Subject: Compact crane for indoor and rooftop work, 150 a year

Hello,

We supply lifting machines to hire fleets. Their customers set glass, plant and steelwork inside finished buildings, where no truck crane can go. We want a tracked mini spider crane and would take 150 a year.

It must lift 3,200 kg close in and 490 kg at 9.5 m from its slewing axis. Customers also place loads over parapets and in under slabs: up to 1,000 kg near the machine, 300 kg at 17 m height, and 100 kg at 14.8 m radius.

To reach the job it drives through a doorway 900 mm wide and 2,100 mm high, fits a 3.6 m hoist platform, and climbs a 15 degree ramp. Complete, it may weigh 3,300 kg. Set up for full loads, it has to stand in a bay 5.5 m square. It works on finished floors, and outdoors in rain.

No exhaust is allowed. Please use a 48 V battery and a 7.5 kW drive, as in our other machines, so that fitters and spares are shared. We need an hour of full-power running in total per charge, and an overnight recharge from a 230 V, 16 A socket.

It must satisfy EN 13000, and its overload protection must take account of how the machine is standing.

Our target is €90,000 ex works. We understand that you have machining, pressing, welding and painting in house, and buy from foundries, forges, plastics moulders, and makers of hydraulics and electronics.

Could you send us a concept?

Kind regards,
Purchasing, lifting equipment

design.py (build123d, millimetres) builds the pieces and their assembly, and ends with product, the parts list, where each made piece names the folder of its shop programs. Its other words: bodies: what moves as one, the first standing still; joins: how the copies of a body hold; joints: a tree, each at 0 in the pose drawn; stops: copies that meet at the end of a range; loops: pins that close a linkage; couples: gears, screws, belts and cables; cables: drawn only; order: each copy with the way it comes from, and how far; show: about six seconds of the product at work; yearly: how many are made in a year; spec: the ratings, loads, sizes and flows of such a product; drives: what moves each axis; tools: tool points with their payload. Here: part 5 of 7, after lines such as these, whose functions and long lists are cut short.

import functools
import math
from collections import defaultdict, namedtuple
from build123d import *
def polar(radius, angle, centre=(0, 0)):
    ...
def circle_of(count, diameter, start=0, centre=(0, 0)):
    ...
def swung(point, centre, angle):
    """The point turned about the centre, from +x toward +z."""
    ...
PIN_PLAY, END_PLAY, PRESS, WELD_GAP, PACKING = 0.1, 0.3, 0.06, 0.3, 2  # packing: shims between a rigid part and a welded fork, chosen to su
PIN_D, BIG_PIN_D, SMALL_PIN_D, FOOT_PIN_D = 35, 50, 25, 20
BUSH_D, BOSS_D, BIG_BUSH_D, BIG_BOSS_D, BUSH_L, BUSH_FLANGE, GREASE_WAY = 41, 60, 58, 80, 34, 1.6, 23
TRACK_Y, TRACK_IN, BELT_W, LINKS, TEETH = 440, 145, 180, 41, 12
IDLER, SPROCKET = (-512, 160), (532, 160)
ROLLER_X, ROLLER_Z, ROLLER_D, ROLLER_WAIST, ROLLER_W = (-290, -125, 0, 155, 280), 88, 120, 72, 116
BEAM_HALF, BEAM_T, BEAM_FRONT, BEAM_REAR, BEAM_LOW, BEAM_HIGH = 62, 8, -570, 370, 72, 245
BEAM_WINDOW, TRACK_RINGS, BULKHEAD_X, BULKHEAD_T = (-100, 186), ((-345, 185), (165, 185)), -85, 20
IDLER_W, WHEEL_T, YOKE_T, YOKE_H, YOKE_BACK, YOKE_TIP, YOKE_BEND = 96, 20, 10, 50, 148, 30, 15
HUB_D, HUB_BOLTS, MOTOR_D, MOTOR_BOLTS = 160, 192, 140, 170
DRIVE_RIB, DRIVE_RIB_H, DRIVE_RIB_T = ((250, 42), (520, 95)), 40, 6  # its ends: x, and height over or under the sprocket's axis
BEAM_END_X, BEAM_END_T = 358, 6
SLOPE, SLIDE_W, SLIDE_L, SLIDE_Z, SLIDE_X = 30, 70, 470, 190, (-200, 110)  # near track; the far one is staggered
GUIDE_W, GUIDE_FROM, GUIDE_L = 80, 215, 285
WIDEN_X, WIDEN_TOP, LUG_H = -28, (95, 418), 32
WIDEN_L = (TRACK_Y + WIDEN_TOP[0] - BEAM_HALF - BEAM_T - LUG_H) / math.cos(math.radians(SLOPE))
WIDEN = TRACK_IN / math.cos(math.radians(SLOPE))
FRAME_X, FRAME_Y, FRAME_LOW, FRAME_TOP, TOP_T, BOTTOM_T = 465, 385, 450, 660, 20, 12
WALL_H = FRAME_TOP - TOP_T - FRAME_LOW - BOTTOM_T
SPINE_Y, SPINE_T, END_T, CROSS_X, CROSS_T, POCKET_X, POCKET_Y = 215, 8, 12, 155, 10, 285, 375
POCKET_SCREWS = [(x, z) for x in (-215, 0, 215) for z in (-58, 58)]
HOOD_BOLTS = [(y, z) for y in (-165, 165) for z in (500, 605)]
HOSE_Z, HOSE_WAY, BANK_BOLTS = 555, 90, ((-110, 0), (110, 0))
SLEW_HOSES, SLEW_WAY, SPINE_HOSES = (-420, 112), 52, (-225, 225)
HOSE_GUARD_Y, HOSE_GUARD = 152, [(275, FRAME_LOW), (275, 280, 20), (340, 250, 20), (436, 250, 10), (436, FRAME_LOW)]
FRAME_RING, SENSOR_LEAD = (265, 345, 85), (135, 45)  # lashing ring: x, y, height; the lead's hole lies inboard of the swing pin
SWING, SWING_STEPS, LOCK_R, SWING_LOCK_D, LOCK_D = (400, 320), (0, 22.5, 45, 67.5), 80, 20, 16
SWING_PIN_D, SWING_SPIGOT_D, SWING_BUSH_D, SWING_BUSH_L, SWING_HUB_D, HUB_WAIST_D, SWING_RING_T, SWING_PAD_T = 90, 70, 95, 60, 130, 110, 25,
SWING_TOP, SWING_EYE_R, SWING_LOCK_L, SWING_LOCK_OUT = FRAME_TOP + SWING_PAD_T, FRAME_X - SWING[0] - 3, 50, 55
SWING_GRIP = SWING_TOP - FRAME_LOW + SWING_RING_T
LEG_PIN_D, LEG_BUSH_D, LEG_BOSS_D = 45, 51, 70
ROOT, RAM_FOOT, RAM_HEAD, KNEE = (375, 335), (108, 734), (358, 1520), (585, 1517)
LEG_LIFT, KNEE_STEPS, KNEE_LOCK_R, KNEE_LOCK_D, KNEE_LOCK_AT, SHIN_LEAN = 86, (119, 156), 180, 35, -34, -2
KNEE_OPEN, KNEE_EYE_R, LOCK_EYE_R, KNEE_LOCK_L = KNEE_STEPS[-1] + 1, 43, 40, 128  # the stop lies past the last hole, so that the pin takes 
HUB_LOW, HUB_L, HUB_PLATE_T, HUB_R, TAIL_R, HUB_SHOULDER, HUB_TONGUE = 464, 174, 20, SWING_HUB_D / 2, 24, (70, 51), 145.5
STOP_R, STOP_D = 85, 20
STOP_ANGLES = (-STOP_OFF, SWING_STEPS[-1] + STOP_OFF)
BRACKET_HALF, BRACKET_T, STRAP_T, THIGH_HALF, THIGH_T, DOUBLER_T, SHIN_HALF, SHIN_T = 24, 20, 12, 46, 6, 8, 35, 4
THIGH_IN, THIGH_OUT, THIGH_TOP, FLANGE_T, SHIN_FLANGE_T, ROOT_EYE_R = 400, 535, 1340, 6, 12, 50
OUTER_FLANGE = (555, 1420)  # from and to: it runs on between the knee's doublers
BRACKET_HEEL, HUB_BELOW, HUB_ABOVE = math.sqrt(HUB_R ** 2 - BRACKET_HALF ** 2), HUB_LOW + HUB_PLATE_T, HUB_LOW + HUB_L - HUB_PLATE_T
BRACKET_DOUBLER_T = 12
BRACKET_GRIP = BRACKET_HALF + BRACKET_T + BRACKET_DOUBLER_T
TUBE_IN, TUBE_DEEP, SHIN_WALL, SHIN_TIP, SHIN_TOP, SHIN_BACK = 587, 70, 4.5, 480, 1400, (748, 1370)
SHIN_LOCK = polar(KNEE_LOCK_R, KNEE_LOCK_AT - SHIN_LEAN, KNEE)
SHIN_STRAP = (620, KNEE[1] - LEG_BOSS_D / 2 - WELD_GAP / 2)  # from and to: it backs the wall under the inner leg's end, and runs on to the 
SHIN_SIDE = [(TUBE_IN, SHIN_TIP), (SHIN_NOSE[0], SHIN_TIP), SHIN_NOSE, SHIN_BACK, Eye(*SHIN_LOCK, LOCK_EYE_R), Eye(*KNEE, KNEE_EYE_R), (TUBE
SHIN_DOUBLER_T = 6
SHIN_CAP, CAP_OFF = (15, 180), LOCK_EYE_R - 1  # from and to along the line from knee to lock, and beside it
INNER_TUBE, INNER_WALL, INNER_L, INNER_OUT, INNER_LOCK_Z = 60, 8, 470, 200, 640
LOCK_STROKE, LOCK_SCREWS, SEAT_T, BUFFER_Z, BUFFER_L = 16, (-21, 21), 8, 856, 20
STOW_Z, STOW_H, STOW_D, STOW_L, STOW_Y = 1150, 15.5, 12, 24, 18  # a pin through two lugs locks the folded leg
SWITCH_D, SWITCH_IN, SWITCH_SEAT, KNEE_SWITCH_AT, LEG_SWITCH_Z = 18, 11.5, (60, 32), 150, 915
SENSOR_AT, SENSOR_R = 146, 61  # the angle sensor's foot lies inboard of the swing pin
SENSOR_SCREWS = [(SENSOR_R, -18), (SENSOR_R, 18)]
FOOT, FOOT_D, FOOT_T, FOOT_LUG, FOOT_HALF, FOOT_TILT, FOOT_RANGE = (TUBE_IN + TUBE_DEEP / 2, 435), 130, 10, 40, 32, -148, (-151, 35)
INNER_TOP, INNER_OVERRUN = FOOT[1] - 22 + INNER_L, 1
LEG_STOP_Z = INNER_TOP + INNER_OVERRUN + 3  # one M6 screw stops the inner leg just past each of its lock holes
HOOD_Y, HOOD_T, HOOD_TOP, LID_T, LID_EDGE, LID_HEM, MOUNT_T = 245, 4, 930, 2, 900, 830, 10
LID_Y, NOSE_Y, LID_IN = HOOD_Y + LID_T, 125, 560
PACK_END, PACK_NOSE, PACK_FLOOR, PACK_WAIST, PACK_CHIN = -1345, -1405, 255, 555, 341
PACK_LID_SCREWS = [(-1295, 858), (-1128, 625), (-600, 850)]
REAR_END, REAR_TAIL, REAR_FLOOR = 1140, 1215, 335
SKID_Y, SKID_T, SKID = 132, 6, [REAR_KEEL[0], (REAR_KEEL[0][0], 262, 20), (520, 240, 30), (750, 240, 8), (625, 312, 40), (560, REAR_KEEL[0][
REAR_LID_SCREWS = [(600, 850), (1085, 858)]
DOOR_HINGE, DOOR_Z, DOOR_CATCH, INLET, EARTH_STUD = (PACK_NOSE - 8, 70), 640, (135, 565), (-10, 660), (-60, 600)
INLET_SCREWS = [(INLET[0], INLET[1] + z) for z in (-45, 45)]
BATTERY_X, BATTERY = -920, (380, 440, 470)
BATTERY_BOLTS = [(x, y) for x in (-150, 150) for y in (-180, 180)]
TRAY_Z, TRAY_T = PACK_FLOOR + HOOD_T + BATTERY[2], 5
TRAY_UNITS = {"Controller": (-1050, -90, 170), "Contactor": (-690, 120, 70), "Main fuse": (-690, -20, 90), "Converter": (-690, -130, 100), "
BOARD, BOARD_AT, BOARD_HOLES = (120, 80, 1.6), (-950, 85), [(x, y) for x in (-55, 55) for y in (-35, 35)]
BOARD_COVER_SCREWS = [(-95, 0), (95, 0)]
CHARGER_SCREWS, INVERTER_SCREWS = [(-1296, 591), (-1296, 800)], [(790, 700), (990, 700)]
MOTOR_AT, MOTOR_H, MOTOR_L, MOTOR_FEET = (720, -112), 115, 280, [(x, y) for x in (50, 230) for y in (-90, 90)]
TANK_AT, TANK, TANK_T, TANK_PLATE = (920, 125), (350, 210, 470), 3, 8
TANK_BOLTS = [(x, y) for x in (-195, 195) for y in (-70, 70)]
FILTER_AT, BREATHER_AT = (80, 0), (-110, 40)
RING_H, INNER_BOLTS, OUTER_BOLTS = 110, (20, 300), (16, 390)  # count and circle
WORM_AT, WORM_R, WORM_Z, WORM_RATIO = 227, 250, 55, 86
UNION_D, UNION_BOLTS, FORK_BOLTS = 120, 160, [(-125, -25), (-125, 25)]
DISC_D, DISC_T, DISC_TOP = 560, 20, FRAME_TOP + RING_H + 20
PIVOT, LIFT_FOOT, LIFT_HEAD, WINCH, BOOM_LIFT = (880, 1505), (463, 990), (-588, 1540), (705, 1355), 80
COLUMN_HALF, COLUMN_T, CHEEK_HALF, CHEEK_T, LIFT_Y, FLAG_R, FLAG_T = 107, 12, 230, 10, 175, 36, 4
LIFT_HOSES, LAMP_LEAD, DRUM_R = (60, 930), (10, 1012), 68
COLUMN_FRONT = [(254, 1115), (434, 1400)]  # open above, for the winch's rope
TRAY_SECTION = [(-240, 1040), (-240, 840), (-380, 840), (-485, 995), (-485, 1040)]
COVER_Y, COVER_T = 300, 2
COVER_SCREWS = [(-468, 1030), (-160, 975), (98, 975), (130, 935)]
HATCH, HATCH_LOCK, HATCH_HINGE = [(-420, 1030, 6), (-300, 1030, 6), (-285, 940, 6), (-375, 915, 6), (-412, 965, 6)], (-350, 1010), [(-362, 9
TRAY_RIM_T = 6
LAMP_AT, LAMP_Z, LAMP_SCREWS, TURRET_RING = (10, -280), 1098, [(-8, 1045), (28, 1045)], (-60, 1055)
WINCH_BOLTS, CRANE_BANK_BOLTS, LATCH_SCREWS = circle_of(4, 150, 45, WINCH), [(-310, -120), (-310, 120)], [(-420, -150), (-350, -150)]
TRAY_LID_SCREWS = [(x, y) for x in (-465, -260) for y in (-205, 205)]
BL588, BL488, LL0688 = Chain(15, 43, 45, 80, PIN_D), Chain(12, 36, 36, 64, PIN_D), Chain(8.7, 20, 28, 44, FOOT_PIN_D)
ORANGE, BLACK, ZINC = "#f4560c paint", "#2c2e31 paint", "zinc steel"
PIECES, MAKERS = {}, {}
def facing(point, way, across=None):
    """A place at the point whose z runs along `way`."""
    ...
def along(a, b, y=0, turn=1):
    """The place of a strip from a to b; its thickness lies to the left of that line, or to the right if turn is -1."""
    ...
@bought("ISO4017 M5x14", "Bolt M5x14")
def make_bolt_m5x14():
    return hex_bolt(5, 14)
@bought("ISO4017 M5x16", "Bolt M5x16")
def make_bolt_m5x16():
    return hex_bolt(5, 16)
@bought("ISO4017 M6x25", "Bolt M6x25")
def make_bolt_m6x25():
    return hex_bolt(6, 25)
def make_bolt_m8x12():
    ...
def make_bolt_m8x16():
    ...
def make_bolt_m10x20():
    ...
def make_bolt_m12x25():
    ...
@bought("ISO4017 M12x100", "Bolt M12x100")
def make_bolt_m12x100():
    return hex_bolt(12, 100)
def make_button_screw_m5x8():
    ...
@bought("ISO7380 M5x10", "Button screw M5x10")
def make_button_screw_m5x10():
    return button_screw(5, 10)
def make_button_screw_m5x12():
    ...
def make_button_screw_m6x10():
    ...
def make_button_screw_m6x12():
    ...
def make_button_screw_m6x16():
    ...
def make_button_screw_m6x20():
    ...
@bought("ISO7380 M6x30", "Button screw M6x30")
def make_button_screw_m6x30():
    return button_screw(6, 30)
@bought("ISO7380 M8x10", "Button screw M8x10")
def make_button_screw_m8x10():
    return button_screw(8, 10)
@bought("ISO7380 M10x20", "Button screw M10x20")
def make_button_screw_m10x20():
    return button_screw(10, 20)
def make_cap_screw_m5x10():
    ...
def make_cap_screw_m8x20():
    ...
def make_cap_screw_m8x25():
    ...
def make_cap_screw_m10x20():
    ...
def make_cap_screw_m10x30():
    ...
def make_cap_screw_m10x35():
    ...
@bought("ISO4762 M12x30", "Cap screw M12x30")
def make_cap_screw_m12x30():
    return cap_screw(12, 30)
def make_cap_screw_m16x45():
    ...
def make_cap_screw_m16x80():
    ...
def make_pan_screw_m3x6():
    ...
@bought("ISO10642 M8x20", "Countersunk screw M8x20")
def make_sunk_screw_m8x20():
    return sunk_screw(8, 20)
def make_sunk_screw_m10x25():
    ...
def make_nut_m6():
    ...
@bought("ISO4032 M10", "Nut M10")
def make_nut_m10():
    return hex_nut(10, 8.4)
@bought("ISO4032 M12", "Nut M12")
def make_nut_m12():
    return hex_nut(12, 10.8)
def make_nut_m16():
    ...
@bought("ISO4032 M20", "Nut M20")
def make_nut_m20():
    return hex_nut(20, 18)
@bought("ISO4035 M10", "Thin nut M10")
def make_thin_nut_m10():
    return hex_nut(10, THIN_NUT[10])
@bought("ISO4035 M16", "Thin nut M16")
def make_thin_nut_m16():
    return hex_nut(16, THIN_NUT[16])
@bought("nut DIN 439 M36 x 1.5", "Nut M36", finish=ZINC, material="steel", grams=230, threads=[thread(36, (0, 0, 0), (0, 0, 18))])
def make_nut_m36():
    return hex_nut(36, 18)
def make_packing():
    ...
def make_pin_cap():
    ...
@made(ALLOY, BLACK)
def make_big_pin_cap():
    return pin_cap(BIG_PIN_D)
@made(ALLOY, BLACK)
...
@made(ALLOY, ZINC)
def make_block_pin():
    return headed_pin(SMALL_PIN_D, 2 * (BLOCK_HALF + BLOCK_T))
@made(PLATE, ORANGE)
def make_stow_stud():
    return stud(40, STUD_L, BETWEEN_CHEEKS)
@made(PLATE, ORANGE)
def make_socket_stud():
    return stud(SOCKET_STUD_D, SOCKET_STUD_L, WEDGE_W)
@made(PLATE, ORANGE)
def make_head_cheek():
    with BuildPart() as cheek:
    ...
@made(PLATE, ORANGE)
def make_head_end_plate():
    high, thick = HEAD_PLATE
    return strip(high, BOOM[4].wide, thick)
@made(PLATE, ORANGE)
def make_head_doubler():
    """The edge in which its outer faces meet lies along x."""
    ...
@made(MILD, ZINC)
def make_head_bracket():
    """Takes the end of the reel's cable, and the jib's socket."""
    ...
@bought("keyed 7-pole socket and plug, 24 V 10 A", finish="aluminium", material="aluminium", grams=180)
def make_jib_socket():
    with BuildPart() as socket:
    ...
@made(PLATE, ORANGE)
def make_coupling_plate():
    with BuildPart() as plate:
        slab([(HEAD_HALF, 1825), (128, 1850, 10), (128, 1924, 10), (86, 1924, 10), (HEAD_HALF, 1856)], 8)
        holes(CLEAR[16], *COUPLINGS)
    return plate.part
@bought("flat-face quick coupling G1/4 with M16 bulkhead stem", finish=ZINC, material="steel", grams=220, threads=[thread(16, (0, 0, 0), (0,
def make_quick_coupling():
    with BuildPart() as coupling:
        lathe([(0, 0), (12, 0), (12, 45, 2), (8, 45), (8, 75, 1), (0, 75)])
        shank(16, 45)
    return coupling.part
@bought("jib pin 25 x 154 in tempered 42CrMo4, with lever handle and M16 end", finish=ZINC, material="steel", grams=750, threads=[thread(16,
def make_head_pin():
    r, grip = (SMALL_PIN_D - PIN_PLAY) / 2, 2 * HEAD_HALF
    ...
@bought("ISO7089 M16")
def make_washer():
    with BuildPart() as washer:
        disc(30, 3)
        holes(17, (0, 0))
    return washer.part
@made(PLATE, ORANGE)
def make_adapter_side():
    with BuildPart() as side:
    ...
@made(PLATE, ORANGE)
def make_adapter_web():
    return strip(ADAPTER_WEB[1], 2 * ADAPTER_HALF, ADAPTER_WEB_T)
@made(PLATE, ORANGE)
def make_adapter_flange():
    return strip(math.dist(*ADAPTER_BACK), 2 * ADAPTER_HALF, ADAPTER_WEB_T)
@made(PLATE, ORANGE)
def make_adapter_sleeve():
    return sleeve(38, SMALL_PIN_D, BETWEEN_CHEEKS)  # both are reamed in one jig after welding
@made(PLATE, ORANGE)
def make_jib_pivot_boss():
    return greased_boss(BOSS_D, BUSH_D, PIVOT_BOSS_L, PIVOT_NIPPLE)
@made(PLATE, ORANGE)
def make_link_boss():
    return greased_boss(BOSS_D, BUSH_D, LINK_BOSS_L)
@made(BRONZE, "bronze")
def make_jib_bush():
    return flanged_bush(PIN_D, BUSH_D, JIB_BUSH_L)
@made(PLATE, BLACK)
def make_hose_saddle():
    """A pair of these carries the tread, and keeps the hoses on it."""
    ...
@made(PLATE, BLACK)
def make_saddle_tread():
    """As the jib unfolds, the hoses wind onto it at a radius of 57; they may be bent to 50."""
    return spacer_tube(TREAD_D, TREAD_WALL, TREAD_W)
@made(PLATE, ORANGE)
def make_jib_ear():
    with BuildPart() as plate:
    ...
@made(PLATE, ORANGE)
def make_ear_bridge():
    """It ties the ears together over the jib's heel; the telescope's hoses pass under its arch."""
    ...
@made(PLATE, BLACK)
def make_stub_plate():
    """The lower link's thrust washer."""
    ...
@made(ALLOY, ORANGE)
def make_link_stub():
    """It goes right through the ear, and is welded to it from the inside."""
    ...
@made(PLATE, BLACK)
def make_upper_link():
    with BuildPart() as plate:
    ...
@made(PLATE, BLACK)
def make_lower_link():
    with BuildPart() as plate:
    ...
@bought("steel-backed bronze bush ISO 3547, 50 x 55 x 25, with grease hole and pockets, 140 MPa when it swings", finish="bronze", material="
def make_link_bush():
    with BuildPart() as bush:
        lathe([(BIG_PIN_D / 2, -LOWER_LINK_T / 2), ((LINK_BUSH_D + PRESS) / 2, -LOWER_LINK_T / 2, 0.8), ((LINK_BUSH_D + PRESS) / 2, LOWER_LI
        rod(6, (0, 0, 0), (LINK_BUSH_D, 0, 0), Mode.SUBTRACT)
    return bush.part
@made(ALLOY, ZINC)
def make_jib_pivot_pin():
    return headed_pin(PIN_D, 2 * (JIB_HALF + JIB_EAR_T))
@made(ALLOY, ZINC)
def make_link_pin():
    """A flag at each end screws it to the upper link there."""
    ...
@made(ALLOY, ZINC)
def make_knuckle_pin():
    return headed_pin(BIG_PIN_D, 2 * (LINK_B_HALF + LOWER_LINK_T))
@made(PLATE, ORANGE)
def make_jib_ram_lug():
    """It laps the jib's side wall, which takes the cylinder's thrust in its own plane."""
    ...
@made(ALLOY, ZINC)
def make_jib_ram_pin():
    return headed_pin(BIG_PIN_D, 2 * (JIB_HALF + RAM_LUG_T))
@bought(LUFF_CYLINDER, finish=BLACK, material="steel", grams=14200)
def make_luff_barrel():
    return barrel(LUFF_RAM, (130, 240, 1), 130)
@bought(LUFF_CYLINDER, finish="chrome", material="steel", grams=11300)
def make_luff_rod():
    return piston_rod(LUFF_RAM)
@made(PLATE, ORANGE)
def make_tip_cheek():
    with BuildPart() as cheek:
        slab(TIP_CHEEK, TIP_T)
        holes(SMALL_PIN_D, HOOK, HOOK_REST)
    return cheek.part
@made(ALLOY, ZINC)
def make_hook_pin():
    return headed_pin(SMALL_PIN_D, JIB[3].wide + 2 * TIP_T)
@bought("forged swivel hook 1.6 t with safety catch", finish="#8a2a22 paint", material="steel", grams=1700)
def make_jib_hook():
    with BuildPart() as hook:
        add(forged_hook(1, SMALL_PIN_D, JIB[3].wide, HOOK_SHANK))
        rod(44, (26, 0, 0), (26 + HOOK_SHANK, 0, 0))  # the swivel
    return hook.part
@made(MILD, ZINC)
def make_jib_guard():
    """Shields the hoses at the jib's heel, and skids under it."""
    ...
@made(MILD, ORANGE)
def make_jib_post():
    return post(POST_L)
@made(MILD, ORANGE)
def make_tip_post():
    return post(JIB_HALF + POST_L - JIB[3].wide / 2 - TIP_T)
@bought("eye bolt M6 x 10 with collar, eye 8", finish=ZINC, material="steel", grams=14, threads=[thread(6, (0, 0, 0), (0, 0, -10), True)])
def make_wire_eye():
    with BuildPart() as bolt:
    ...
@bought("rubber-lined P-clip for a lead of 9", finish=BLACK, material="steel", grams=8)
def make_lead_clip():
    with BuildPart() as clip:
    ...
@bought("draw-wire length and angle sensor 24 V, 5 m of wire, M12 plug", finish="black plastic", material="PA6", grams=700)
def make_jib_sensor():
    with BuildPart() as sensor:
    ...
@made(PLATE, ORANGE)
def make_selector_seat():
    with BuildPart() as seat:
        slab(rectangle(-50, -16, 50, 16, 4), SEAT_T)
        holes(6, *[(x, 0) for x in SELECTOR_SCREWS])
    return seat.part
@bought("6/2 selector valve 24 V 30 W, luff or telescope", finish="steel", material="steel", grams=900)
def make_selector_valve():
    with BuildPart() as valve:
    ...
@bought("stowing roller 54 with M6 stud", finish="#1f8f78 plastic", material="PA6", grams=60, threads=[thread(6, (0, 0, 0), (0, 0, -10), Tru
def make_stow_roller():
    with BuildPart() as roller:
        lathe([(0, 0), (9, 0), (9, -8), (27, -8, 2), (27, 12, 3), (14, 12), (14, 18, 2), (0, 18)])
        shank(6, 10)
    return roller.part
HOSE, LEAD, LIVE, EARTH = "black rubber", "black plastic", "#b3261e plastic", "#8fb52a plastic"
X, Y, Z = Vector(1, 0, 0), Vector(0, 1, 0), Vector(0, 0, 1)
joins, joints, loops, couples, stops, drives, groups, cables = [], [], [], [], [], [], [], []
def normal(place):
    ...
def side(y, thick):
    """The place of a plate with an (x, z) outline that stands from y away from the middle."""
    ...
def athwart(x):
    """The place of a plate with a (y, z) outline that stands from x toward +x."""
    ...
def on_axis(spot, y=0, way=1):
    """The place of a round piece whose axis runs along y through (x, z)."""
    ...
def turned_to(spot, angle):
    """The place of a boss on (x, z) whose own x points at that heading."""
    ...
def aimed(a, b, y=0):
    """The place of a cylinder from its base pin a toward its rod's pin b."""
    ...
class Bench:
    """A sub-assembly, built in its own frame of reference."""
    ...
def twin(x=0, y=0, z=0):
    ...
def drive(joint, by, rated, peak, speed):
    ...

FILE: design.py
def track(label, out):
    """out: -1 for the left track, which is the near one."""
    body, frame = f"{label} track", Pos(0, out * TRACK_Y, 0)
    beam, wall = Bench(body, body, frame), BEAM_HALF + BEAM_T
    inner = beam.put(make_beam_inner_side, side(-out * BEAM_HALF, BEAM_T))
    rail = lambda way, z, plate: beam.put(make_yoke_rail, facing((BEAM_FRONT + 30, way * BEAM_HALF, z), Y * -way, X), Z * (z - IDLER[1]), 200, weld=[plate])
    rails = [IDLER[1] + way * (YOKE_H / 2 + 8) for way in (1, -1)]
    for z in rails:
        rail(-out, z, inner)
    cross = beam.put(make_beam_bulkhead, athwart(BULKHEAD_X), Y * out, 200, weld=[inner])
    end = beam.put(make_beam_end_wall, athwart(BEAM_END_X), Y * out, 200, weld=[inner])
    for up in (1, -1):
        place = along(*[(x, SPROCKET[1] + up * z) for x, z in DRIVE_RIB], -out * wall, -out)
        beam.put(make_drive_rib, place * Pos(0, 0, -DRIVE_RIB_T * (up == out)), Y * -out, 100, weld=[inner])
    outer = beam.put(make_beam_outer_side, side(out * BEAM_HALF, BEAM_T), Y * out, 200, weld=[cross, end])
    for z in rails:
        rail(out, z, outer)
    for x, z in TRACK_RINGS:
        beam.put(make_lashing_ring, facing((x, out * wall, z), Y * out, X * -out), Y * out, 40, weld=[outer])
    beam.put(make_beam_cap, Pos((BEAM_REAR - 340) / 2, 0, BEAM_HIGH + 0.1) * Rot(0, 0, 90), Z, 100, weld=[inner, outer])
    uphill = Vector(0, -out * math.cos(math.radians(SLOPE)), math.sin(math.radians(SLOPE)))
    slide_up = Vector(0, out * uphill.Z, abs(uphill.Y))
    for x in SLIDE_X:
        beam.put(make_track_slide, facing((-out * x, -out * wall, SLIDE_Z), uphill, slide_up), Y * -out, 200, weld=[inner])
    ram_top = Vector(-out * WIDEN_X, -out * (TRACK_Y + WIDEN_TOP[0]), WIDEN_TOP[1])
    ram_end = ram_top - uphill * WIDEN_L
    for way in (1, -1):
        beam.put(make_widening_lug, facing((ram_end.X + way * 16, ram_end.Y + out * LUG_H, ram_end.Z), X * way, Z * way * out), Y * -out, 100, weld=[inner])

    for k, x in enumerate(ROLLER_X, 1):
        name, place = f"{label} roller {k}", on_axis((x, ROLLER_Z), 0, out)
        beam.unit([(make_track_roller, place, name), (make_roller_axle, place, None)], -Z, 150)
        beam.hinge(name, body, name, (x, ROLLER_Z))
    beam.screws(make_packing, [(x, out * ROLLER_ENDS[1], ROLLER_Z) for x in ROLLER_X], Y * out, path=[(-Z, 40)])
    for way in (1, -1):
        beam.screws(make_bolt_m12x25, [(x, way * wall, ROLLER_Z) for x in ROLLER_X], Y * way)

    idler = Bench(f"{label} idler", body, frame)
    idler.put(make_idler_yoke, Pos(IDLER[0], 0, IDLER[1]))
    rim_, _ = idler.unit([(make_idler_disc, on_axis(IDLER), f"{label} idler"), (make_idler_axle, on_axis(IDLER), None)], -X, 200)
    for way in (1, -1):
        idler.screws(make_sunk_screw_m10x25, [(IDLER[0], way * (BEAM_HALF - 1), IDLER[1])], Y * way)
    valve = polar(1, VALVE_RISE)
    idler.put(make_track_adjuster, facing((IDLER[0] + YOKE_BACK, 0, IDLER[1]), X, (0, out * valve[0], valve[1])), X, 40)
    beam.take(idler, -X, 550)
    beam.screws(make_nut_m16, [(BULKHEAD_X + BULKHEAD_T, 0, IDLER[1])], X, path=[(X, 20), (Z, BEAM_WINDOW[1] - IDLER[1]), (-X, 18), (Y * out, 100)])  # through the beam's window
    beam.hinge(f"{label} idler", body, f"{label} idler", IDLER)

    wheel, place = f"{label} sprocket", facing((SPROCKET[0], -out * BEAM_HALF, SPROCKET[1]), Y * out, X)
    motor = beam.unit([(make_travel_motor, place, None), (make_drive_hub, place, wheel)], Y * out, 200)
    beam.screws(make_cap_screw_m10x20, [(x, -out * wall, z) for x, z in circle_of(6, MOTOR_BOLTS, 0, SPROCKET)], Y * -out)
    sprocket = beam.put(make_sprocket, place * Pos(0, 0, BEAM_HALF - WHEEL_T / 2), Y * out, 150, wheel)
    beam.screws(make_cap_screw_m10x35, [(x, out * WHEEL_T / 2, z) for x, z in circle_of(6, HUB_BOLTS, 0, SPROCKET)], Y * out, body=wheel)
    beam.hinge(f"{label} travel", body, wheel, SPROCKET, -Y)
    drive(f"{label} travel", motor, 900, 1100, 335)  # the torque is that of the low speed
    belt = beam.put(make_track_belt, Rot(90, 0, 0), None, in_place="wound")  # levered on with the adjuster's grease let out; the idler's slide is listed as set
    couples.append({"follows": f"{label} idler", "drive": f"{label} travel", "between": [rim_, sprocket], "belt": belt})
    beam.put(make_tension_cover, side(out * wall, 2), Y * out, 50)
    beam.screws(make_button_screw_m6x10, [(x, out * (wall + 2), z) for x, z in tension_screws()], Y * out)

    crane.take(beam, -uphill, 400)
    ram = facing(frame.position + ram_top, -uphill, X.cross(uphill))
    cylinder = crane.unit([(make_widening_barrel, ram, None), (make_widening_rod, ram, body)], -Z, 450)
    for end, owner in ((ram_top, None), (ram_end, body)):
        crane.pin(make_widening_pin, make_foot_pin_cap, frame.position + end - X * out * 26, X * out, 52, owner)
    beam.joint(f"{label} track width", "slide", "frame", body, ram_end, uphill, (0, WIDEN))
    drive(f"{label} track width", cylinder, 15000, 17500, 30)  # pulling

def centre_frame():
    low, top, middle = FRAME_LOW + BOTTOM_T, FRAME_TOP - TOP_T, FRAME_LOW + BOTTOM_T + WALL_H / 2
    lid_ = crane.put(make_frame_top, Pos(0, 0, top))
    spines = [crane.put(make_frame_spine, Pos(0, 0, middle) * side(way * (SPINE_Y - SPINE_T), SPINE_T), -Z, weld=[lid_]) for way in (-1, 1)]
    crosses = {way: crane.put(make_frame_cross_plate, athwart(way * CROSS_X - CROSS_T / 2), -Z, 450, weld=[lid_, *spines]) for way in (-1, 1)}
    ends = [crane.put(make_frame_end, athwart(x), -Z, weld=[lid_, *spines]) for x in (-FRAME_X, FRAME_X - END_T)]
    pockets = [crane.put(make_pocket_wall, Pos(0, 0, middle) * side(way * (POCKET_Y - 6), 6), -Z, weld=[lid_]) for way in (-1, 1)]
    bottom = crane.put(make_frame_bottom, Pos(0, 0, FRAME_LOW), -Z, weld=[*spines, *crosses.values(), *ends, *pockets])
    for out in (-1, 1):
        uphill = Vector(0, -out * math.cos(math.radians(SLOPE)), math.sin(math.radians(SLOPE)))
        for x in SLIDE_X:
            start = Vector(-out * x, out * (TRACK_Y - BEAM_HALF - BEAM_T), SLIDE_Z) + uphill * GUIDE_FROM
            crane.put(make_track_guide, facing(start, uphill, X), -Z, weld=[crosses[math.copysign(1, start.X)]])
    for out in (-1, 1):
        for way in (1, -1):
            crane.put(make_widening_lug, facing((-out * WIDEN_X + way * 16, -out * WIDEN_TOP[0], FRAME_LOW), X * way, Y * -way), -Z, weld=[bottom])
        crane.put(make_hose_guard, side(out * HOSE_GUARD_Y, SKID_T), -Z, 100, weld=[bottom])
    for angle in STOP_ANGLES:
        stubs[angle] = [crane.put(make_swing_stop, Pos(x, y, FRAME_LOW), -Z, 60, weld=[bottom]) for x, y in round_swing(STOP_R, angle)]
    for sx, sy in CORNERS:
        corner = lambda z, thick: facing((sx * SWING[0], sy * SWING[1], z + thick * (sx != sy)), Z * sx * sy, X * sx)
        crane.put(make_swing_ring, corner(FRAME_LOW - SWING_RING_T, SWING_RING_T), -Z, 60, weld=[bottom])
        crane.put(make_swing_pad, corner(FRAME_TOP, SWING_PAD_T), Z, 60, weld=[lid_])
    x, y, high = FRAME_RING
    for sx, sy in CORNERS:
        lug = crane.put(make_lashing_lug, Pos(sx * x, sy * (y + 5), FRAME_TOP) * Rot(0, 0, 90 - 90 * sx) * side(-5, 10) * Pos(0, 0, -10), Z, 40, weld=[lid_])
        crane.put(make_lashing_ring, facing((sx * x, sy * (y + 10), FRAME_TOP + high), Y * sy, X * -sy), Y * sy, 40, weld=[lug])
    for sx, sy in CORNERS:
        crane.put(make_lead_grommet, Pos(sx * (SWING[0] - SENSOR_LEAD[0]), sy * (SWING[1] - SENSOR_LEAD[1]), FRAME_TOP), Z, 40, press=lid_)
    crane.put(make_deck_grommet, Pos(*SLEW_HOSES, FRAME_TOP), Z, 40, press=lid_)
    for way, spine in zip((-1, 1), spines):
        for x in SPINE_HOSES:
            crane.put(make_spine_grommet, on_axis((x, middle), way * SPINE_Y, way), [(Y * way, 20), (X * -math.copysign(1, x), 100)], press=spine)
        crane.put(make_chassis_valve_bank, facing((0, way * SPINE_Y, middle), Y * way, X), Y * way, 200)
        crane.screws(make_cap_screw_m8x20, [(x, way * (SPINE_Y + 12), middle) for x, _ in BANK_BOLTS], Y * way, 200)
        cover = Bench(f"{'left' if way < 0 else 'right'} pocket cover", "frame", Pos(0, 0, middle))
        sheet = cover.put(make_pocket_cover, side(way * POCKET_Y, 3))
        cover.put(make_pocket_panel, side(way * (POCKET_Y + 3), 2), Y * way, 20, weld=[sheet])
        crane.take(cover, Y * way, 50)
        crane.screws(make_button_screw_m6x10, [(x, way * (POCKET_Y + 3), middle + z) for x, z in POCKET_SCREWS], Y * way)
    return lid_


def outrigger(number, sx, sy):
    name, out = f"leg {number}", sx * sy
    frame = Pos(sx * SWING[0], sy * SWING[1], 0) * Rot(0, 0, 90 - 90 * sx)
    bracket, thigh = Bench(name + " bracket", name + " bracket", frame), Bench(name + " thigh", name + " thigh", frame)
    leaning = frame * Pos(KNEE[0], 0, KNEE[1]) * Rot(0, -SHIN_LEAN, 0) * Pos(-KNEE[0], 0, -KNEE[1])
    shin, inner = Bench(name + " shin", name + " shin", leaning), Bench(name + " inner leg", name + " inner leg", leaning)

    upright = Pos(0, 0, HUB_LOW + HUB_L / 2) * Rot(0, 0, -90 * out)
    hub = bracket.put(make_bracket_hub, upright)
    plates = [bracket.put(make_bracket_hub_plate, Pos(0, 0, z), way, 100, weld=[hub]) for z, way in ((HUB_LOW, -Z), (HUB_ABOVE, Z))]
    tails = [bracket.put(make_bracket_tail, Pos(0, 0, z), -X, 100, weld=[hub]) for z in (HUB_LOW, HUB_ABOVE)]
    sides = [bracket.put(make_bracket_side, side(way * BRACKET_HALF, BRACKET_T), Y * way, 100, weld=[hub, *plates]) for way in (1, -1)]
    bracket.put(make_bracket_top_strap, Location(), Z, weld=sides)
    bracket.put(make_bracket_bottom_strap, Location(), -Z, weld=sides)
    for way, plate in zip((1, -1), sides):
        bracket.put(make_bracket_doubler, side(way * (BRACKET_HALF + BRACKET_T), BRACKET_DOUBLER_T), Y * way, 50, weld=[plate])
    boss = bracket.put(make_root_boss, turned_to(ROOT, 230), Y, 120, weld=sides)
    bracket.bushes(make_bush, boss, (ROOT[0], 0, ROOT[1]), Y, 2 * (THIGH_HALF - 2))
    bracket.bushes(make_swing_bush, hub, upright.position, Z, HUB_L)
    bracket.nipple(upright, HUB_WAIST_D)
    bracket.nipple(turned_to(ROOT, 230), LEG_BOSS_D)

    first = thigh.put(make_thigh_side, side(THIGH_HALF, THIGH_T))
    flanges = [thigh.put(make_thigh_inner_flange, along((THIGH_IN, 450), (THIGH_IN, THIGH_TOP), turn=-1), -Y, 100, weld=[first]),
               thigh.put(make_thigh_outer_flange, along(*[(THIGH_OUT, z) for z in OUTER_FLANGE]), -Y, 100, weld=[first])]
    bar = thigh.put(make_knee_stop, on_axis(knee_stop()), -Y, 100, weld=[first])
    way = KNEE_LOCK_AT + KNEE_STEPS[-1]
    x, z = polar(CAP_OFF + 5 + SWITCH_IN - SEAT_T, way + 90, polar(KNEE_SWITCH_AT, way, KNEE))
    knee_switch = along((x, z), polar(1, way, (x, z)), THIGH_HALF - SWITCH_SEAT[0] / 2)  # it sees the shin's cap when the knee is at its last hole
    thigh.put(make_switch_seat, knee_switch, -Y, 100, weld=[first])
    second = thigh.put(make_thigh_side, side(-THIGH_HALF, THIGH_T), -Y, 100, weld=[*flanges, bar])
    for way, plate in ((1, first), (-1, second)):
        for doubler in (make_knee_doubler, make_root_cheek):
            thigh.put(doubler, side(way * (THIGH_HALF + THIGH_T), DOUBLER_T), Y * way, 50, weld=[plate])
    lug_at = lambda x, z, y, way: facing((x, -out * (y + SEAT_T / 2), z), Y, Z * way) * Pos(0, 0, -SEAT_T / 2)
    thigh.put(make_stow_lug, lug_at(THIGH_OUT, STOW_Z, STOW_Y + SEAT_T + 0.5, 1), X, 40, weld=flanges[1:])
    buffer = thigh.put(make_leg_buffer, facing((THIGH_OUT, 0, BUFFER_Z), X), X, 40)
    thigh.put(make_leg_switch, knee_switch * Pos(0, 0, SEAT_T), normal(knee_switch), 20)

    tube = shin.put(make_shin_tube, Pos(FOOT[0], 0, 0))
    cheeks = [shin.put(make_shin_side, side(way * SHIN_HALF, SHIN_T), Y * way, 100, weld=[tube]) for way in (1, -1)]
    for way, cheek in zip((1, -1), cheeks):
        shin.put(make_shin_lock_ring, on_axis(SHIN_LOCK, way * SHIN_HALF, -way), X, 100, weld=[cheek])
    mouth = shin.put(make_shin_mouth_bar, along(*SHIN_SIDE[1:3]), X, 100, weld=[tube, *cheeks])
    shin.put(make_shin_flange, along(*SHIN_FLANGE), X, 100, weld=[mouth, *cheeks])
    doublers = [shin.put(make_shin_doubler, side(way * (SHIN_HALF + SHIN_T), SHIN_DOUBLER_T), Y * way, 50, weld=[cheek]) for way, cheek in zip((1, -1), cheeks)]
    shin.put(make_shin_cap, along(KNEE, SHIN_LOCK) * Pos(SHIN_CAP[0], 0, CAP_OFF - SHIN_T), Z, 100, weld=cheeks)
    boss = shin.put(make_knee_boss, turned_to(KNEE, 90), Y, 120, weld=doublers)
    strap = shin.put(make_shin_strap, facing((TUBE_IN, 0, SHIN_STRAP[0]), -X, Z), -X, 60, weld=[tube, boss, *cheeks])
    stow = (THIGH_OUT + STOW_H, STOW_Z)
    x, z = swung(stow, KNEE, -SHIN_LEAN)
    stow_lug = shin.put(make_stow_lug, lug_at(x + STOW_H, z, STOW_Y, -1), -X, 40, weld=[strap])
    leg_switch = facing((TUBE_IN, 0, LEG_SWITCH_Z), -X, Z)  # it is on only while it sees the target, so a failed one gives the short leg
    seat = facing((TUBE_IN, 0, INNER_LOCK_Z), -X, Z)
    shin.nipple(turned_to(KNEE, 90), LEG_BOSS_D)
    shin.put(make_leg_switch, leg_switch * Pos(0, 0, SEAT_T), -X, 20)
    shin.bushes(make_bush, boss, (KNEE[0], 0, KNEE[1]), Y, 2 * (THIGH_HALF - 2))

    slider = inner.put(make_inner_leg, Pos(FOOT[0], 0, 0))
    target = inner.put(make_leg_target, Pos(FOOT[0], 0, 0), Z, 50, weld=[slider])
    foot = Bench(name + " foot", name + " foot", leaning * along(FOOT, polar(1, FOOT_TILT + 90, FOOT)) * Pos(0, 0, -FOOT_LUG))
    sole = foot.put(make_foot_disc, Pos(0, 0, -FOOT_T))
    lugs = [foot.put(make_foot_lug, side(way * FOOT_HALF, 8), Z, 100, weld=[sole]) for way in (1, -1)]
    washers = [inner.put(make_foot_washer, on_axis(FOOT, way * INNER_TUBE / 2, way), Y * way, 20) for way in (1, -1)]
    inner.take(foot, -Z, 150)
    inner.cross_pin(make_foot_pin, FOOT, FOOT_HALF + 8, -out, make_foot_pin_cap, name + " foot")
    shin.take(inner, -Z, 700)
    stop_screw, = shin.screws(make_button_screw_m6x20, [(TUBE_IN - SEAT_T, 0, LEG_STOP_Z)], -X)
    seat *= Pos(0, 0, SEAT_T)
    plunger = shin.unit([(make_plunger_body, seat, None), (make_plunger_pin, seat, name + " extension lock")], -X, 40)
    shin.screws(make_button_screw_m6x12, [(TUBE_IN - SEAT_T - 6, y, INNER_LOCK_Z) for y in LOCK_SCREWS], -X, 80)

    grip = THIGH_HALF + THIGH_T + DOUBLER_T
    thigh.take(shin, X, 300)
    thigh.cross_pin(make_leg_pin, KNEE, grip, -out, make_leg_pin_cap, shim=make_leg_pin_shim)
    park = KNEE_HOLES[-1]
    thigh.put(make_knee_lock, facing((park[0], out * grip, park[1]), Y * out, (-0.3, 0, 1)), Y * out, KNEE_LOCK_L + 10, name + " knee lock")
    stow_pin = thigh.put(make_stow_lock, facing((stow[0], -out * (STOW_Y + 2 * SEAT_T + 0.5), stow[1]), Y * -out, Z), Y * -out, 40, name + " stow lock")
    bracket.take(thigh, X, 300)
    bracket.cross_pin(make_leg_pin, ROOT, grip, -out, make_leg_pin_cap, thigh.body, shim=make_leg_pin_shim)
    ram = bracket.cylinder(name + " cylinder", (make_leg_barrel, make_leg_rod), RAM_FOOT, RAM_HEAD, bracket.body, thigh.body, LEG_RAM.stroke, way=Vector(-1, 0, 0.4))
    bracket.cross_pin(make_bracket_pin, RAM_FOOT, BRACKET_GRIP, -out, make_leg_pin_cap, shim=make_leg_pin_shim)
    bracket.cross_pin(make_leg_pin, RAM_HEAD, grip, -out, make_leg_pin_cap, thigh.body, shim=make_leg_pin_shim)
    guard = Bench(name + " guard", name + " cylinder rod", frame * aimed(RAM_FOOT, RAM_HEAD))
    guard.steps = bracket.steps
    guard.put(make_rod_guard, Location(), -X, 100)
    guard.screws(make_button_screw_m6x12, [(-GUARD_OFF - 2, y, z) for z, y in GUARD_SCREWS], -X)

    mount = Bench(name, "frame", frame)
    mount.steps = crane.steps
    mount.take(bracket, [(X, 170), (Y * out, 500)])
    mount.pin(make_swing_pin, make_swing_pin_cap, (0, 0, SWING_TOP), -Z, SWING_GRIP, shim=make_swing_pin_shim)
    foot_way = Pos(0, 0, SWING_TOP) * Rot(0, 0, out * SENSOR_AT)
    mount.unit([(make_swing_sensor, foot_way, None), (make_swing_sensor_lever, Pos(0, 0, SWING_TOP), bracket.body)], [(Z, 6), (-X, 20), (Z, 60)])
    mount.screws(make_button_screw_m6x16, [(foot_way * Pos(*spot, 6)).position for spot in SENSOR_SCREWS], Z, 80)
    drop = mount.put(make_swing_lock, Pos(-LOCK_R, 0, SWING_TOP) * Rot(0, 0, -out * 110), Z, 60, name + " swing lock")

    swung_out = {name + " swing lock": SWING_LOCK_OUT}
    unlocked = {name + " knee lock": KNEE_LOCK_L, name + " stow lock": STOW_L}
    opened = {**unlocked, name + " knee": KNEE_STEPS[-1]}
    drawn_out = {**opened, name + " extension lock": LOCK_STROKE, name + " extension": INNER_OUT}
    mount.joint(name + " swing", "hinge", "frame", bracket.body, (0, 0, HOSE_Z), Z * out, (0, SWING_STEPS[-1]), after=swung_out, holds_by=[drop, frame_top])
    mount.joint(name + " swing lock", "slide", bracket.body, name + " swing lock", (-LOCK_R, 0, SWING_TOP), Z, (0, SWING_LOCK_OUT), comes_out=True)
    mount.hinge(name + " lift", bracket.body, thigh.body, ROOT, Y, (0, LEG_LIFT), after={**swung_out, name + " swing": 45})
    mount.hinge(name + " knee", thigh.body, shin.body, KNEE, -Y, (0, KNEE_OPEN), after=unlocked, holds_by=[stow_pin, stow_lug])  # the big pin holds it open
    mount.joint(name + " stow lock", "slide", thigh.body, name + " stow lock", (stow[0], 0, stow[1]), Y * -out, (0, STOW_L), comes_out=True)
    mount.joint(name + " knee lock", "slide", thigh.body, name + " knee lock", (park[0], 0, park[1]), Y * out, (0, KNEE_LOCK_L), comes_out=True)
    shin.joint(name + " extension lock", "slide", shin.body, name + " extension lock", (TUBE_IN, 0, INNER_LOCK_Z), -X, (0, LOCK_STROKE), holds_by=plunger)
    shin.joint(name + " extension", "slide", shin.body, inner.body, (FOOT[0], 0, SHIN_TIP), -Z, (-INNER_OVERRUN, INNER_OUT + INNER_OVERRUN),
               after={**opened, name + " extension lock": LOCK_STROKE}, holds_by=[plunger[1], slider])
    shin.hinge(name + " foot", inner.body, foot.body, FOOT, Y, FOOT_RANGE, after=drawn_out, holds_by=[washers[0], lugs[0]])  # on the short leg, the mouth bar ends its upward swing sooner
    drive(name + " lift", ram, 52000, 60000, 5)  # the pump only jacks the unladen crane; the check valves hold it during a lift
    corner = CORNERS.index((sx, sy))
    stops.extend([{"joint": name + " swing", "at": at, "between": [tails[0], stubs[angle][corner]]} for at, angle in zip((0, SWING_STEPS[-1]), STOP_ANGLES)])
    stops.extend([{"joint": name + " knee", "at": 0, "between": [strap, buffer]}, {"joint": name + " knee", "at": KNEE_OPEN, "between": [cheeks[0], bar]}])
    stops.extend({"joint": name + " extension", "at": at, "between": [copy, stop_screw]} for at, copy in ((-INNER_OVERRUN, slider), (INNER_OUT + INNER_OVERRUN, target)))
    leg_hoses(mount, shin, name, out, (knee_switch * Pos(0, 0, SEAT_T + 18)).position, park, out * grip)


def leg_hoses(mount, shin, name, out, knee_switch, park, face):
    """Two hoses and the switches' leads, round the outside of the swing hub and up through the bracket."""
    round_hub = [(-200, -20 * out, 626), (-90, 44 * out, 560), (-30, 73 * out, 560), name + " bracket", (32, 71 * out, 560), (66, 42 * out, 560)]
    route = [(-330, -62 * out, 592), (-330, -62 * out, 630), *round_hub, (80, 0, 560), (200, 0, 550), (226, 0, 625)]
    to_barrel = [name + " cylinder barrel", (208, 0, 815), (250, 0, 946)]
    mount.lay(9, HOSE, *route, *to_barrel, beside=twin(x=5))
    mount.lay(26, HOSE, *round_hub[1:])  # spiral wrap
    mount.lay(5, LEAD, *route, *to_barrel, beside=[(0, 8 * out, 0)])  # ground switch
    mount.lay(5, LEAD, *route[:-1], (389, 0, 370), name + " thigh", (470, 0, 338), (425, 0, 560), (420, 24, 800), (515, 24, 900), (420, 24, 1000), (420, 24, 1575), knee_switch,
              beside=[(0, -8 * out, 0)])  # over the root's boss, and up inside the thigh with a bight of slack
    end = mount.frame.inverse() * shin.frame * Pos(TUBE_IN - SEAT_T - 13, 0, LEG_SWITCH_Z + SWITCH_D / 2)
    over = OUTER_FLANGE[1] + 25
    mount.lay(5, LEAD, name + " thigh", knee_switch, (412, 0, 1570), (425, -14, 1345), (505, -14, 1345), (510, -14, over), name + " shin", (552, -14, over), (556, 8 * out, 1150),
              (548, 0, LEG_SWITCH_Z + 60), end.position)  # its loop gives what the open knee takes
    x, z, beside = TUBE_IN - SEAT_T - PLUNGER_SENSOR[1], INNER_LOCK_Z + PLUNGER_SENSOR[0], 27 * out
    shin.lay(4, LEAD, (x, 0, z), (x, 0, z + 20), (x + 4, beside, BUFFER_Z - 40), (x + 4, beside, LEG_SWITCH_Z), (x - 6, 3 * out, LEG_SWITCH_Z + 50))  # the plunger's sensor
    x, y = -SENSOR_LEAD[0], -SENSOR_LEAD[1] * out
    sensor = polar(SENSOR_R, out * SENSOR_AT)
    mount.lay(5, LEAD, (*sensor, SWING_TOP + 52), (*sensor, SWING_TOP + 80), (x, y, SWING_TOP + 80), (x, y, 600), (-308, y, 580), widest=4)  # swing sensor
    mount.lay(2, ZINC, name + " knee lock", (park[0], face * 1.1, park[1]), (510, face * 1.15, 1700), name + " thigh", (590, face * 1.1, 1722), (600, face, 1716))  # the pin's lanyard


def housing(name, way, make_floor, make_side):
    """The welded box of a housing; way: -1 at the front."""
    bench = Bench(name, "frame")
    floor = bench.put(make_floor)
    sides = [bench.put(make_side, side(sign * (HOOD_Y - HOOD_T), HOOD_T), Y * sign, 100, weld=[floor]) for sign in (-1, 1)]
    bench.put(make_hood_mount, athwart(way * (FRAME_X + MOUNT_T / 2) - MOUNT_T / 2), X * -way, 100, weld=sides)
    bench.put(make_hood_bulkhead, Rot(0, 0, 90 - 90 * way), Z, 200, weld=sides)
    return bench, floor, sides


def lid_nuts(bench, sides, screws):
    for sign, wall in zip((-1, 1), sides):
        bench.clinch(make_clinch_nut_m6, wall, [(x, sign * (HOOD_Y - HOOD_T), z) for x, z in screws], Y * -sign)


def bolt_on(bench, way):
    crane.take(bench, X * way, 600)
    crane.screws(make_bolt_m12x25, [(way * (FRAME_X + MOUNT_T), y, z) for y, z in HOOD_BOLTS], X * way, path=[(X * way, 115), (Z, 500)])


def close(make_lid, screws, way):
    crane.put(make_lid, Location(), X * way, 950)
    for sign in (-1, 1):
        crane.screws(make_button_screw_m6x12, [(x, sign * LID_Y, z) for x, z in screws], Y * sign)


def battery_pack():
    pack, floor, sides = housing("battery pack", -1, make_pack_floor, make_pack_side)
    for sign, wall in zip((-1, 1), sides):
        pack.put(make_pack_side_backing, side(sign * (HOOD_Y - HOOD_T - 2), 2), Z, 700, weld=[wall])
        pack.put(make_corner_guard, side(sign * HOOD_Y, 3), Y * sign, 20, weld=[wall])
    bumper = pack.put(make_pack_bumper, Location(), -X, 100, weld=sides)
    backing = pack.put(make_bumper_backing, athwart(PACK_NOSE + 8 + HOOD_T), Z, 600, weld=[bumper])
    pack.put(make_lashing_ring, facing((PACK_NOSE + 8 + HOOD_T, *TOW_RING), -X, -Y), -X, 60, weld=[backing])
    pack.put(make_pack_chin, Pos(0, 0, PACK_CHIN - HOOD_T), -Z, 100, weld=[bumper, floor])
    nose = pack.put(make_pack_nose, Location(), -X, 100, weld=sides)
    hinge = Pos(*DOOR_HINGE, DOOR_Z)
    fixed, socket = pack.unit([(make_hinge_pin_half, hinge, None), (make_hinge_socket_half, hinge, "inlet door")], -X, 100)
    joins.append([fixed, nose, "weld"])
    pack.put(make_inlet_door, facing((DOOR_HINGE[0] - 8, DOOR_HINGE[1] - 1.5, 0), Y, -X), -X, 100, "inlet door", weld=[socket])
    pack.put(make_door_magnet, facing((DOOR_HINGE[0] - 8 - DOOR_CATCH[0], DOOR_HINGE[1] - 1.5, DOOR_CATCH[1]), -Y), -Y, 20, "inlet door")
    pack.joint("inlet door", "hinge", "frame", "inlet door", (*DOOR_HINGE, DOOR_Z), Z, (0, 90), holds_by=[fixed, socket])
    lid_nuts(pack, sides, PACK_LID_SCREWS)
    inside = PACK_NOSE + HOOD_T
    pack.clinch(make_clinch_nut_m5, nose, [(inside, y, z) for y, z in INLET_SCREWS], X)
    pack.screws(make_button_screw_m6x12, [(PACK_NOSE, *EARTH_STUD)], -X)
    pack.put(make_earth_tag, facing((inside, *EARTH_STUD), X, Z), X, 20)
    pack.screws(make_nut_m6, [(inside + 1.5, *EARTH_STUD)], X)
    pack.put(make_charging_inlet, facing((PACK_NOSE, *INLET), -X, Z), -X, 250)
    pack.screws(make_button_screw_m5x12, [(PACK_NOSE - 3, y, z) for y, z in INLET_SCREWS], -X)
    pack.put(make_charger, side(HOOD_T - HOOD_Y, 0), [(Y, 10), (Z, 500)])
    pack.screws(make_button_screw_m6x16, [(x, -HOOD_Y, z) for x, z in CHARGER_SCREWS[:1]], -Y)
    pack.put(make_battery, Pos(BATTERY_X, 0, PACK_FLOOR + HOOD_T), Z, 700)
    pack.screws(make_bolt_m10x20, [(BATTERY_X + x, y, PACK_FLOOR) for x, y in BATTERY_BOLTS], -Z)
    top = TRAY_Z + TRAY_T
    tray = Bench("electrics", "frame")
    plate = tray.put(make_electrics_tray, Pos(0, 0, TRAY_Z))
    for x, y in at_board(BOARD_HOLES):
        tray.put(make_standoff, Pos(x, y, TRAY_Z), -Z, 30, press=plate)
    tray.put(make_relay_board, Pos(*BOARD_AT, TRAY_Z + 12), Z, 50)
    tray.screws(make_pan_screw_m3x6, [(x, y, TRAY_Z + 12 + BOARD[2]) for x, y in at_board(BOARD_HOLES)], Z)
    tray.put(make_board_cover, Pos(*BOARD_AT, top), Z, 80)
    tray.screws(make_button_screw_m5x8, [(x, y, top + 2) for x, y in at_board(BOARD_COVER_SCREWS)], Z)
    for make in (make_controller, make_contactor, make_main_fuse, make_converter, make_radio_receiver):
        tray.put(make, Pos(*TRAY_UNITS[make.piece][:2], top), Z, 150)
        tray.screws(make_cap_screw_m5x10, [(x, y, top + 4) for x, y in tray_screws(make.piece)], Z, 120)
    pack.take(tray, Z, 300)
    pack.screws(make_cap_screw_m8x20, [(BATTERY_X + x, y, top) for x, y in BATTERY_BOLTS], Z, 200)
    bolt_on(pack, -1)
    close(make_pack_lid, PACK_LID_SCREWS, -1)
    crane.screws(make_button_screw_m6x16, [(x, -HOOD_Y, z) for x, z in CHARGER_SCREWS[1:]], -Y)

def pump_housing():
    rear, floor, sides = housing("pump housing", 1, make_rear_floor, make_rear_side)
    level = REAR_FLOOR + HOOD_T
    tail = rear.put(make_rear_tail, Location(), X, 100, weld=sides)
    rear.put(make_rear_chin, Pos(0, 0, REAR_FLOOR), -Z, 100, weld=[tail, floor])
    for way in (-1, 1):
        rear.put(make_rear_skid, side(way * SKID_Y, SKID_T), -Z, 100, weld=[floor])
    lid_nuts(rear, sides, REAR_LID_SCREWS)
    unit = Bench("pump unit", "frame", Pos(*MOTOR_AT, level))
    unit.put(make_pump_motor)
    unit.put(make_pump, facing((MOTOR_L + 70, 0, MOTOR_H), X, Y), X, 50)
    unit.screws(make_cap_screw_m10x30, [(MOTOR_L + 82, y, MOTOR_H + z) for y, z in PUMP_SPOTS], X, 130)
    rear.take(unit, Z, 600)
    rear.screws(make_bolt_m10x20, [(x, y, REAR_FLOOR) for x, y in on_floor(MOTOR_AT, MOTOR_FEET)], -Z)
    tank, high = Bench("oil tank", "frame", Pos(*TANK_AT, level)), TANK[2] + 2 * TANK_PLATE
    bottom = tank.put(make_tank_bottom)
    walls = [tank.put(make_tank_wall, Pos(0, 0, TANK_PLATE), Z, 100, weld=[bottom])]
    walls.append(tank.put(make_tank_wall, Pos(0, 0, TANK_PLATE) * Rot(0, 0, 180), Z, 500, weld=[bottom, walls[0]]))
    tank.put(make_tank_top, Pos(0, 0, high - TANK_PLATE), Z, 100, weld=walls)
    tank.put(make_return_filter, Pos(*FILTER_AT, high), Z, 220)
    tank.screws(make_cap_screw_m8x20, [(x, y, high + 10) for x, y in FILTER_SCREWS], Z, 80)
    tank.put(make_breather, Pos(*BREATHER_AT, high), Z, 40)
    tank.put(make_suction_pipe, Pos(*SUCTION_AT, high), Z, 460)
    rear.take(tank, Z, 600)
    rear.screws(make_bolt_m8x12, [(x, y, REAR_FLOOR) for x, y in on_floor(TANK_AT, TANK_BOLTS)], -Z)
    rear.put(make_inverter, side(HOOD_T - HOOD_Y, 0), Z, 300)
    rear.screws(make_button_screw_m6x16, [(x, -HOOD_Y, z) for x, z in INVERTER_SCREWS], -Y)
    for make, spot in ((make_stop_button, STOP_BUTTON), (make_isolator, ISOLATOR)):
        rear.put(make, facing((REAR_TAIL, *spot), X), X, 50)
        rear.put(make_panel_nut, facing((REAR_TAIL - HOOD_T, *spot), -X), [(-X, 30), (Z, 200)])
    bolt_on(rear, 1)
    close(make_rear_lid, REAR_LID_SCREWS, 1)


def slew_drive():
    bench = Bench("slew drive", "frame", Pos(0, 0, FRAME_TOP) * Rot(0, 0, WORM_AT))
    bench.steps = crane.steps
    _, ring, worm = bench.unit([(make_slew_housing, Location(), None), (make_slew_ring, Location(), "turret"), (make_slew_worm, ON_WORM, "slew worm")], Z)
    bench.screws(make_cap_screw_m16x80, [(x, y, BOLT_SEAT) for x, y in ring_bolts(INNER_BOLTS)], Z, 140)
    motor = bench.unit([(make_slew_motor, ON_WORM, None), (make_slew_motor_shaft, ON_WORM, "slew worm")], -Y, 80)
    bench.screws(make_cap_screw_m10x30, [(x, WORM_FLANGE - 12, z) for x, z in MOTOR_SPOTS], -Y, 180)
    crane.unit([(make_union_body, Pos(0, 0, FRAME_TOP), None), (make_union_rotor, Pos(0, 0, FRAME_TOP), "turret")], Z)
    crane.screws(make_cap_screw_m8x25, [(x, y, FRAME_TOP + 12) for x, y in circle_of(4, UNION_BOLTS, 45)], Z, 280)
    crane.joint("slew", "hinge", "frame", "turret", (0, 0, DISC_TOP), Z, after=DEPLOYED)
    bench.joint("slew worm", "hinge", "frame", "slew worm", (WORM_R, 0, WORM_Z), Y)
    couples.append({"follows": "slew worm", "drive": "slew", "ratio": WORM_RATIO, "between": [worm, ring], "unit": True})
    drive("slew", motor, 4800, 6500, 6)  # 80 cc at 130 and 175 bar, 86:1, 40% through the worm, which locks itself


def turret():
    bench = Bench("turret", "turret")
    base = bench.put(make_turret_disc, Pos(0, 0, DISC_TOP - DISC_T))
    columns = [bench.put(make_column_side, side(way * COLUMN_HALF, COLUMN_T), Y * way, weld=[base]) for way in (-1, 1)]
    bench.put(make_column_back, Location(), X, 500, weld=[base, *columns])
    bench.put(make_column_front, along(*COLUMN_FRONT, turn=-1), Z, 600, weld=columns)
    tray = bench.put(make_valve_tray, Location(), -X, weld=columns)
    middle, outside, bosses, cheeks = (CHEEK_HALF + COLUMN_HALF + COLUMN_T) / 2, CHEEK_HALF + CHEEK_T, {}, []
    for way, column in zip((-1, 1), columns):
        bosses[way] = bench.put(make_column_boss, on_axis(PIVOT, way * (COLUMN_HALF + BUSH_L / 2), way), Y * way, 50, weld=[column])
        brow = along(*CHEEK_BROW, way * middle, -1) * (Location() if way > 0 else Pos(0, 0, 8) * Rot(180, 0, 0))
        webs = [bench.put(make, place, Y * way, 200, weld=[column]) for make, place in ((make_cheek_web, along(*CHEEK_WEB, way * middle)), (make_cheek_brow, brow))]
        cheek = bench.put(make_turret_cheek, side(way * CHEEK_HALF, CHEEK_T), Y * way, 100, weld=[base, tray, *webs])
        bench.put(make_lashing_ring, facing((TURRET_RING[0], way * outside, TURRET_RING[1]), Y * way, X * way), Y * way, 40, weld=[cheek])
        cheeks.append(cheek)
        for spot in COVER_SCREWS:
            bench.put(make_cover_post, on_axis(spot, way * outside, way), Y * way, 50, weld=[cheek])
    lid_z = TRAY_SECTION[0][1]
    bench.put(make_tray_rim, Pos(0, 0, lid_z), Z, 100, weld=[tray])
    bench.put(make_lamp_grommet, on_axis(LAMP_LEAD, -outside, -1), -Y, 30, press=cheeks[0])
    for way, column in zip((-1, 1), columns):
        bench.put(make_column_grommet, on_axis(LIFT_HOSES, way * (COLUMN_HALF + COLUMN_T), way), Y * way, 30, press=column)
    for way, boss in bosses.items():
        bench.put(make_big_bush, on_axis(PIVOT, way * COLUMN_HALF, -way), Y * -way, 60, press=boss)
        bench.nipple(on_axis(PIVOT, way * (COLUMN_HALF + GREASE_WAY)), BIG_BOSS_D)
    bench.put(make_crane_valve_bank, Pos(CRANE_BANK_BOLTS[0][0], 0, TRAY_SECTION[1][1] + 4), [(Z, 30), (-X, 25), (Z, 250)])
    bench.screws(make_bolt_m8x16, [(x, y, TRAY_SECTION[1][1]) for x, y in CRANE_BANK_BOLTS], -Z)
    place, way_in = side(-PACKING / 2, 0) * Pos(*WINCH), Vector(1, 0, -0.3)
    winch = bench.unit([(make_winch_frame, place, None), (make_winch_drum, place, "winch drum")], way_in, 400)
    bench.screws(make_packing, [(x, COLUMN_HALF - PACKING, z) for x, z in WINCH_BOLTS], Y, path=[(way_in, 400)])
    for way in (-1, 1):
        bench.screws(make_bolt_m12x25, [(x, way * (COLUMN_HALF + COLUMN_T), z) for x, z in WINCH_BOLTS], Y * way)
    joins.append([bench.put(make_winch_rope, place, None, body="winch drum", in_place="wound"), winch[1], "linked"])
    bench.hinge("winch", "turret", "winch drum", WINCH)
    drive("winch", winch, 1000, 1150, 360)  # 1050 kg on the top layer; the speed is that of an empty hook
    crane.take(bench, Z, 400)
    crane.screws(make_cap_screw_m16x45, [(x, y, DISC_TOP) for x, y in circle_of(*OUTER_BOLTS)], Z, 900, "turret")
    bench.steps = crane.steps
    bench.put(make_union_fork, Pos(0, 0, DISC_TOP), Z, 400)
    bench.screws(make_bolt_m8x16, [(x, y, DISC_TOP + 8) for x, y in FORK_BOLTS], Z)
    top = lid_z + TRAY_RIM_T
    tray_lid = Bench("tray lid", "turret")
    sheet = tray_lid.put(make_tray_lid, Pos(0, 0, top))
    tray_lid.clinch(make_clinch_nut_m5, sheet, [(x, y, top) for x, y in LATCH_SCREWS], -Z)
    tray_lid.put(make_jib_latch, Pos(sum(x for x, _ in LATCH_SCREWS) / 2, LATCH_SCREWS[0][1], top + 3), Z, 100)
    tray_lid.screws(make_cap_screw_m5x10, [(x, y, top + 7) for x, y in LATCH_SCREWS], Z, 12)
    bench.take(tray_lid, Z, 100)
    bench.screws(make_button_screw_m6x10, [(x, y, top + 3) for x, y in TRAY_LID_SCREWS], Z)
    cover = Bench("left cover", "turret")
    sheet = cover.put(make_left_turret_cover)
    cover.clinch(make_clinch_nut_m5, sheet, [(x, COVER_T - COVER_Y, z) for x, z in (HATCH_LOCK, *HATCH_HINGE)], Y)
    bench.take(cover, -Y, 100)
    bench.put(make_right_turret_cover, Location(), Y, 100)
    for way in (-1, 1):
        bench.screws(make_button_screw_m6x12, [(x, way * COVER_Y, z) for x, z in COVER_SCREWS], Y * way)
    face = -COVER_Y - COVER_T
    bench.put(make_cover_hatch, side(-COVER_Y, COVER_T), -Y, 30)
    (x0, z0), (x1, z1) = HATCH_HINGE
    bench.put(make_hatch_hinge, facing(((x0 + x1) / 2, face, (z0 + z1) / 2), -Y, (x1 - x0, 0, z1 - z0)), -Y, 30)
    bench.screws(make_button_screw_m5x12, [(x, face - 4, z) for x, z in HATCH_HINGE], -Y)
    bench.screws(make_hatch_knob, [(HATCH_LOCK[0], face, HATCH_LOCK[1])], -Y)


def stack_lamp():
    lamp = Bench("stack lamp", "turret")
    lamp.put(make_lamp_bracket)
    lenses = [(make, Pos(*LAMP_AT, LAMP_Z + 75 + k * 140 / 3), None) for k, make in enumerate((make_green_lens, make_amber_lens, make_red_lens))]
    lamp.unit([(make_lamp_base, Pos(*LAMP_AT, LAMP_Z), None), *lenses], Z, 50)
    lamp.screws(make_nut_m16, [(*LAMP_AT, LAMP_Z - 3)], -Z)
    crane.take(lamp, -Y, 150)
    crane.screws(make_button_screw_m6x12, [(x, -CHEEK_HALF - CHEEK_T - 3, z) for x, z in LAMP_SCREWS], -Y, 100, "turret")


CHAIN_ENDS = {BL588: (make_heavy_chain_anchor, make_heavy_chain_block, None), BL488: (make_chain_anchor, make_chain_block, make_mouth_anchor),
              LL0688: (make_light_chain_anchor, make_light_chain_block, make_light_mouth_anchor)}
ROLLER_PARTS = {PIN_D: (make_chain_bush, make_pin_cap), FOOT_PIN_D: (make_light_chain_bush, make_foot_pin_cap)}

def own(bench, part):
    """What makes that part of this section."""
    return MAKERS[f"{bench.name.capitalize()} {part}"]
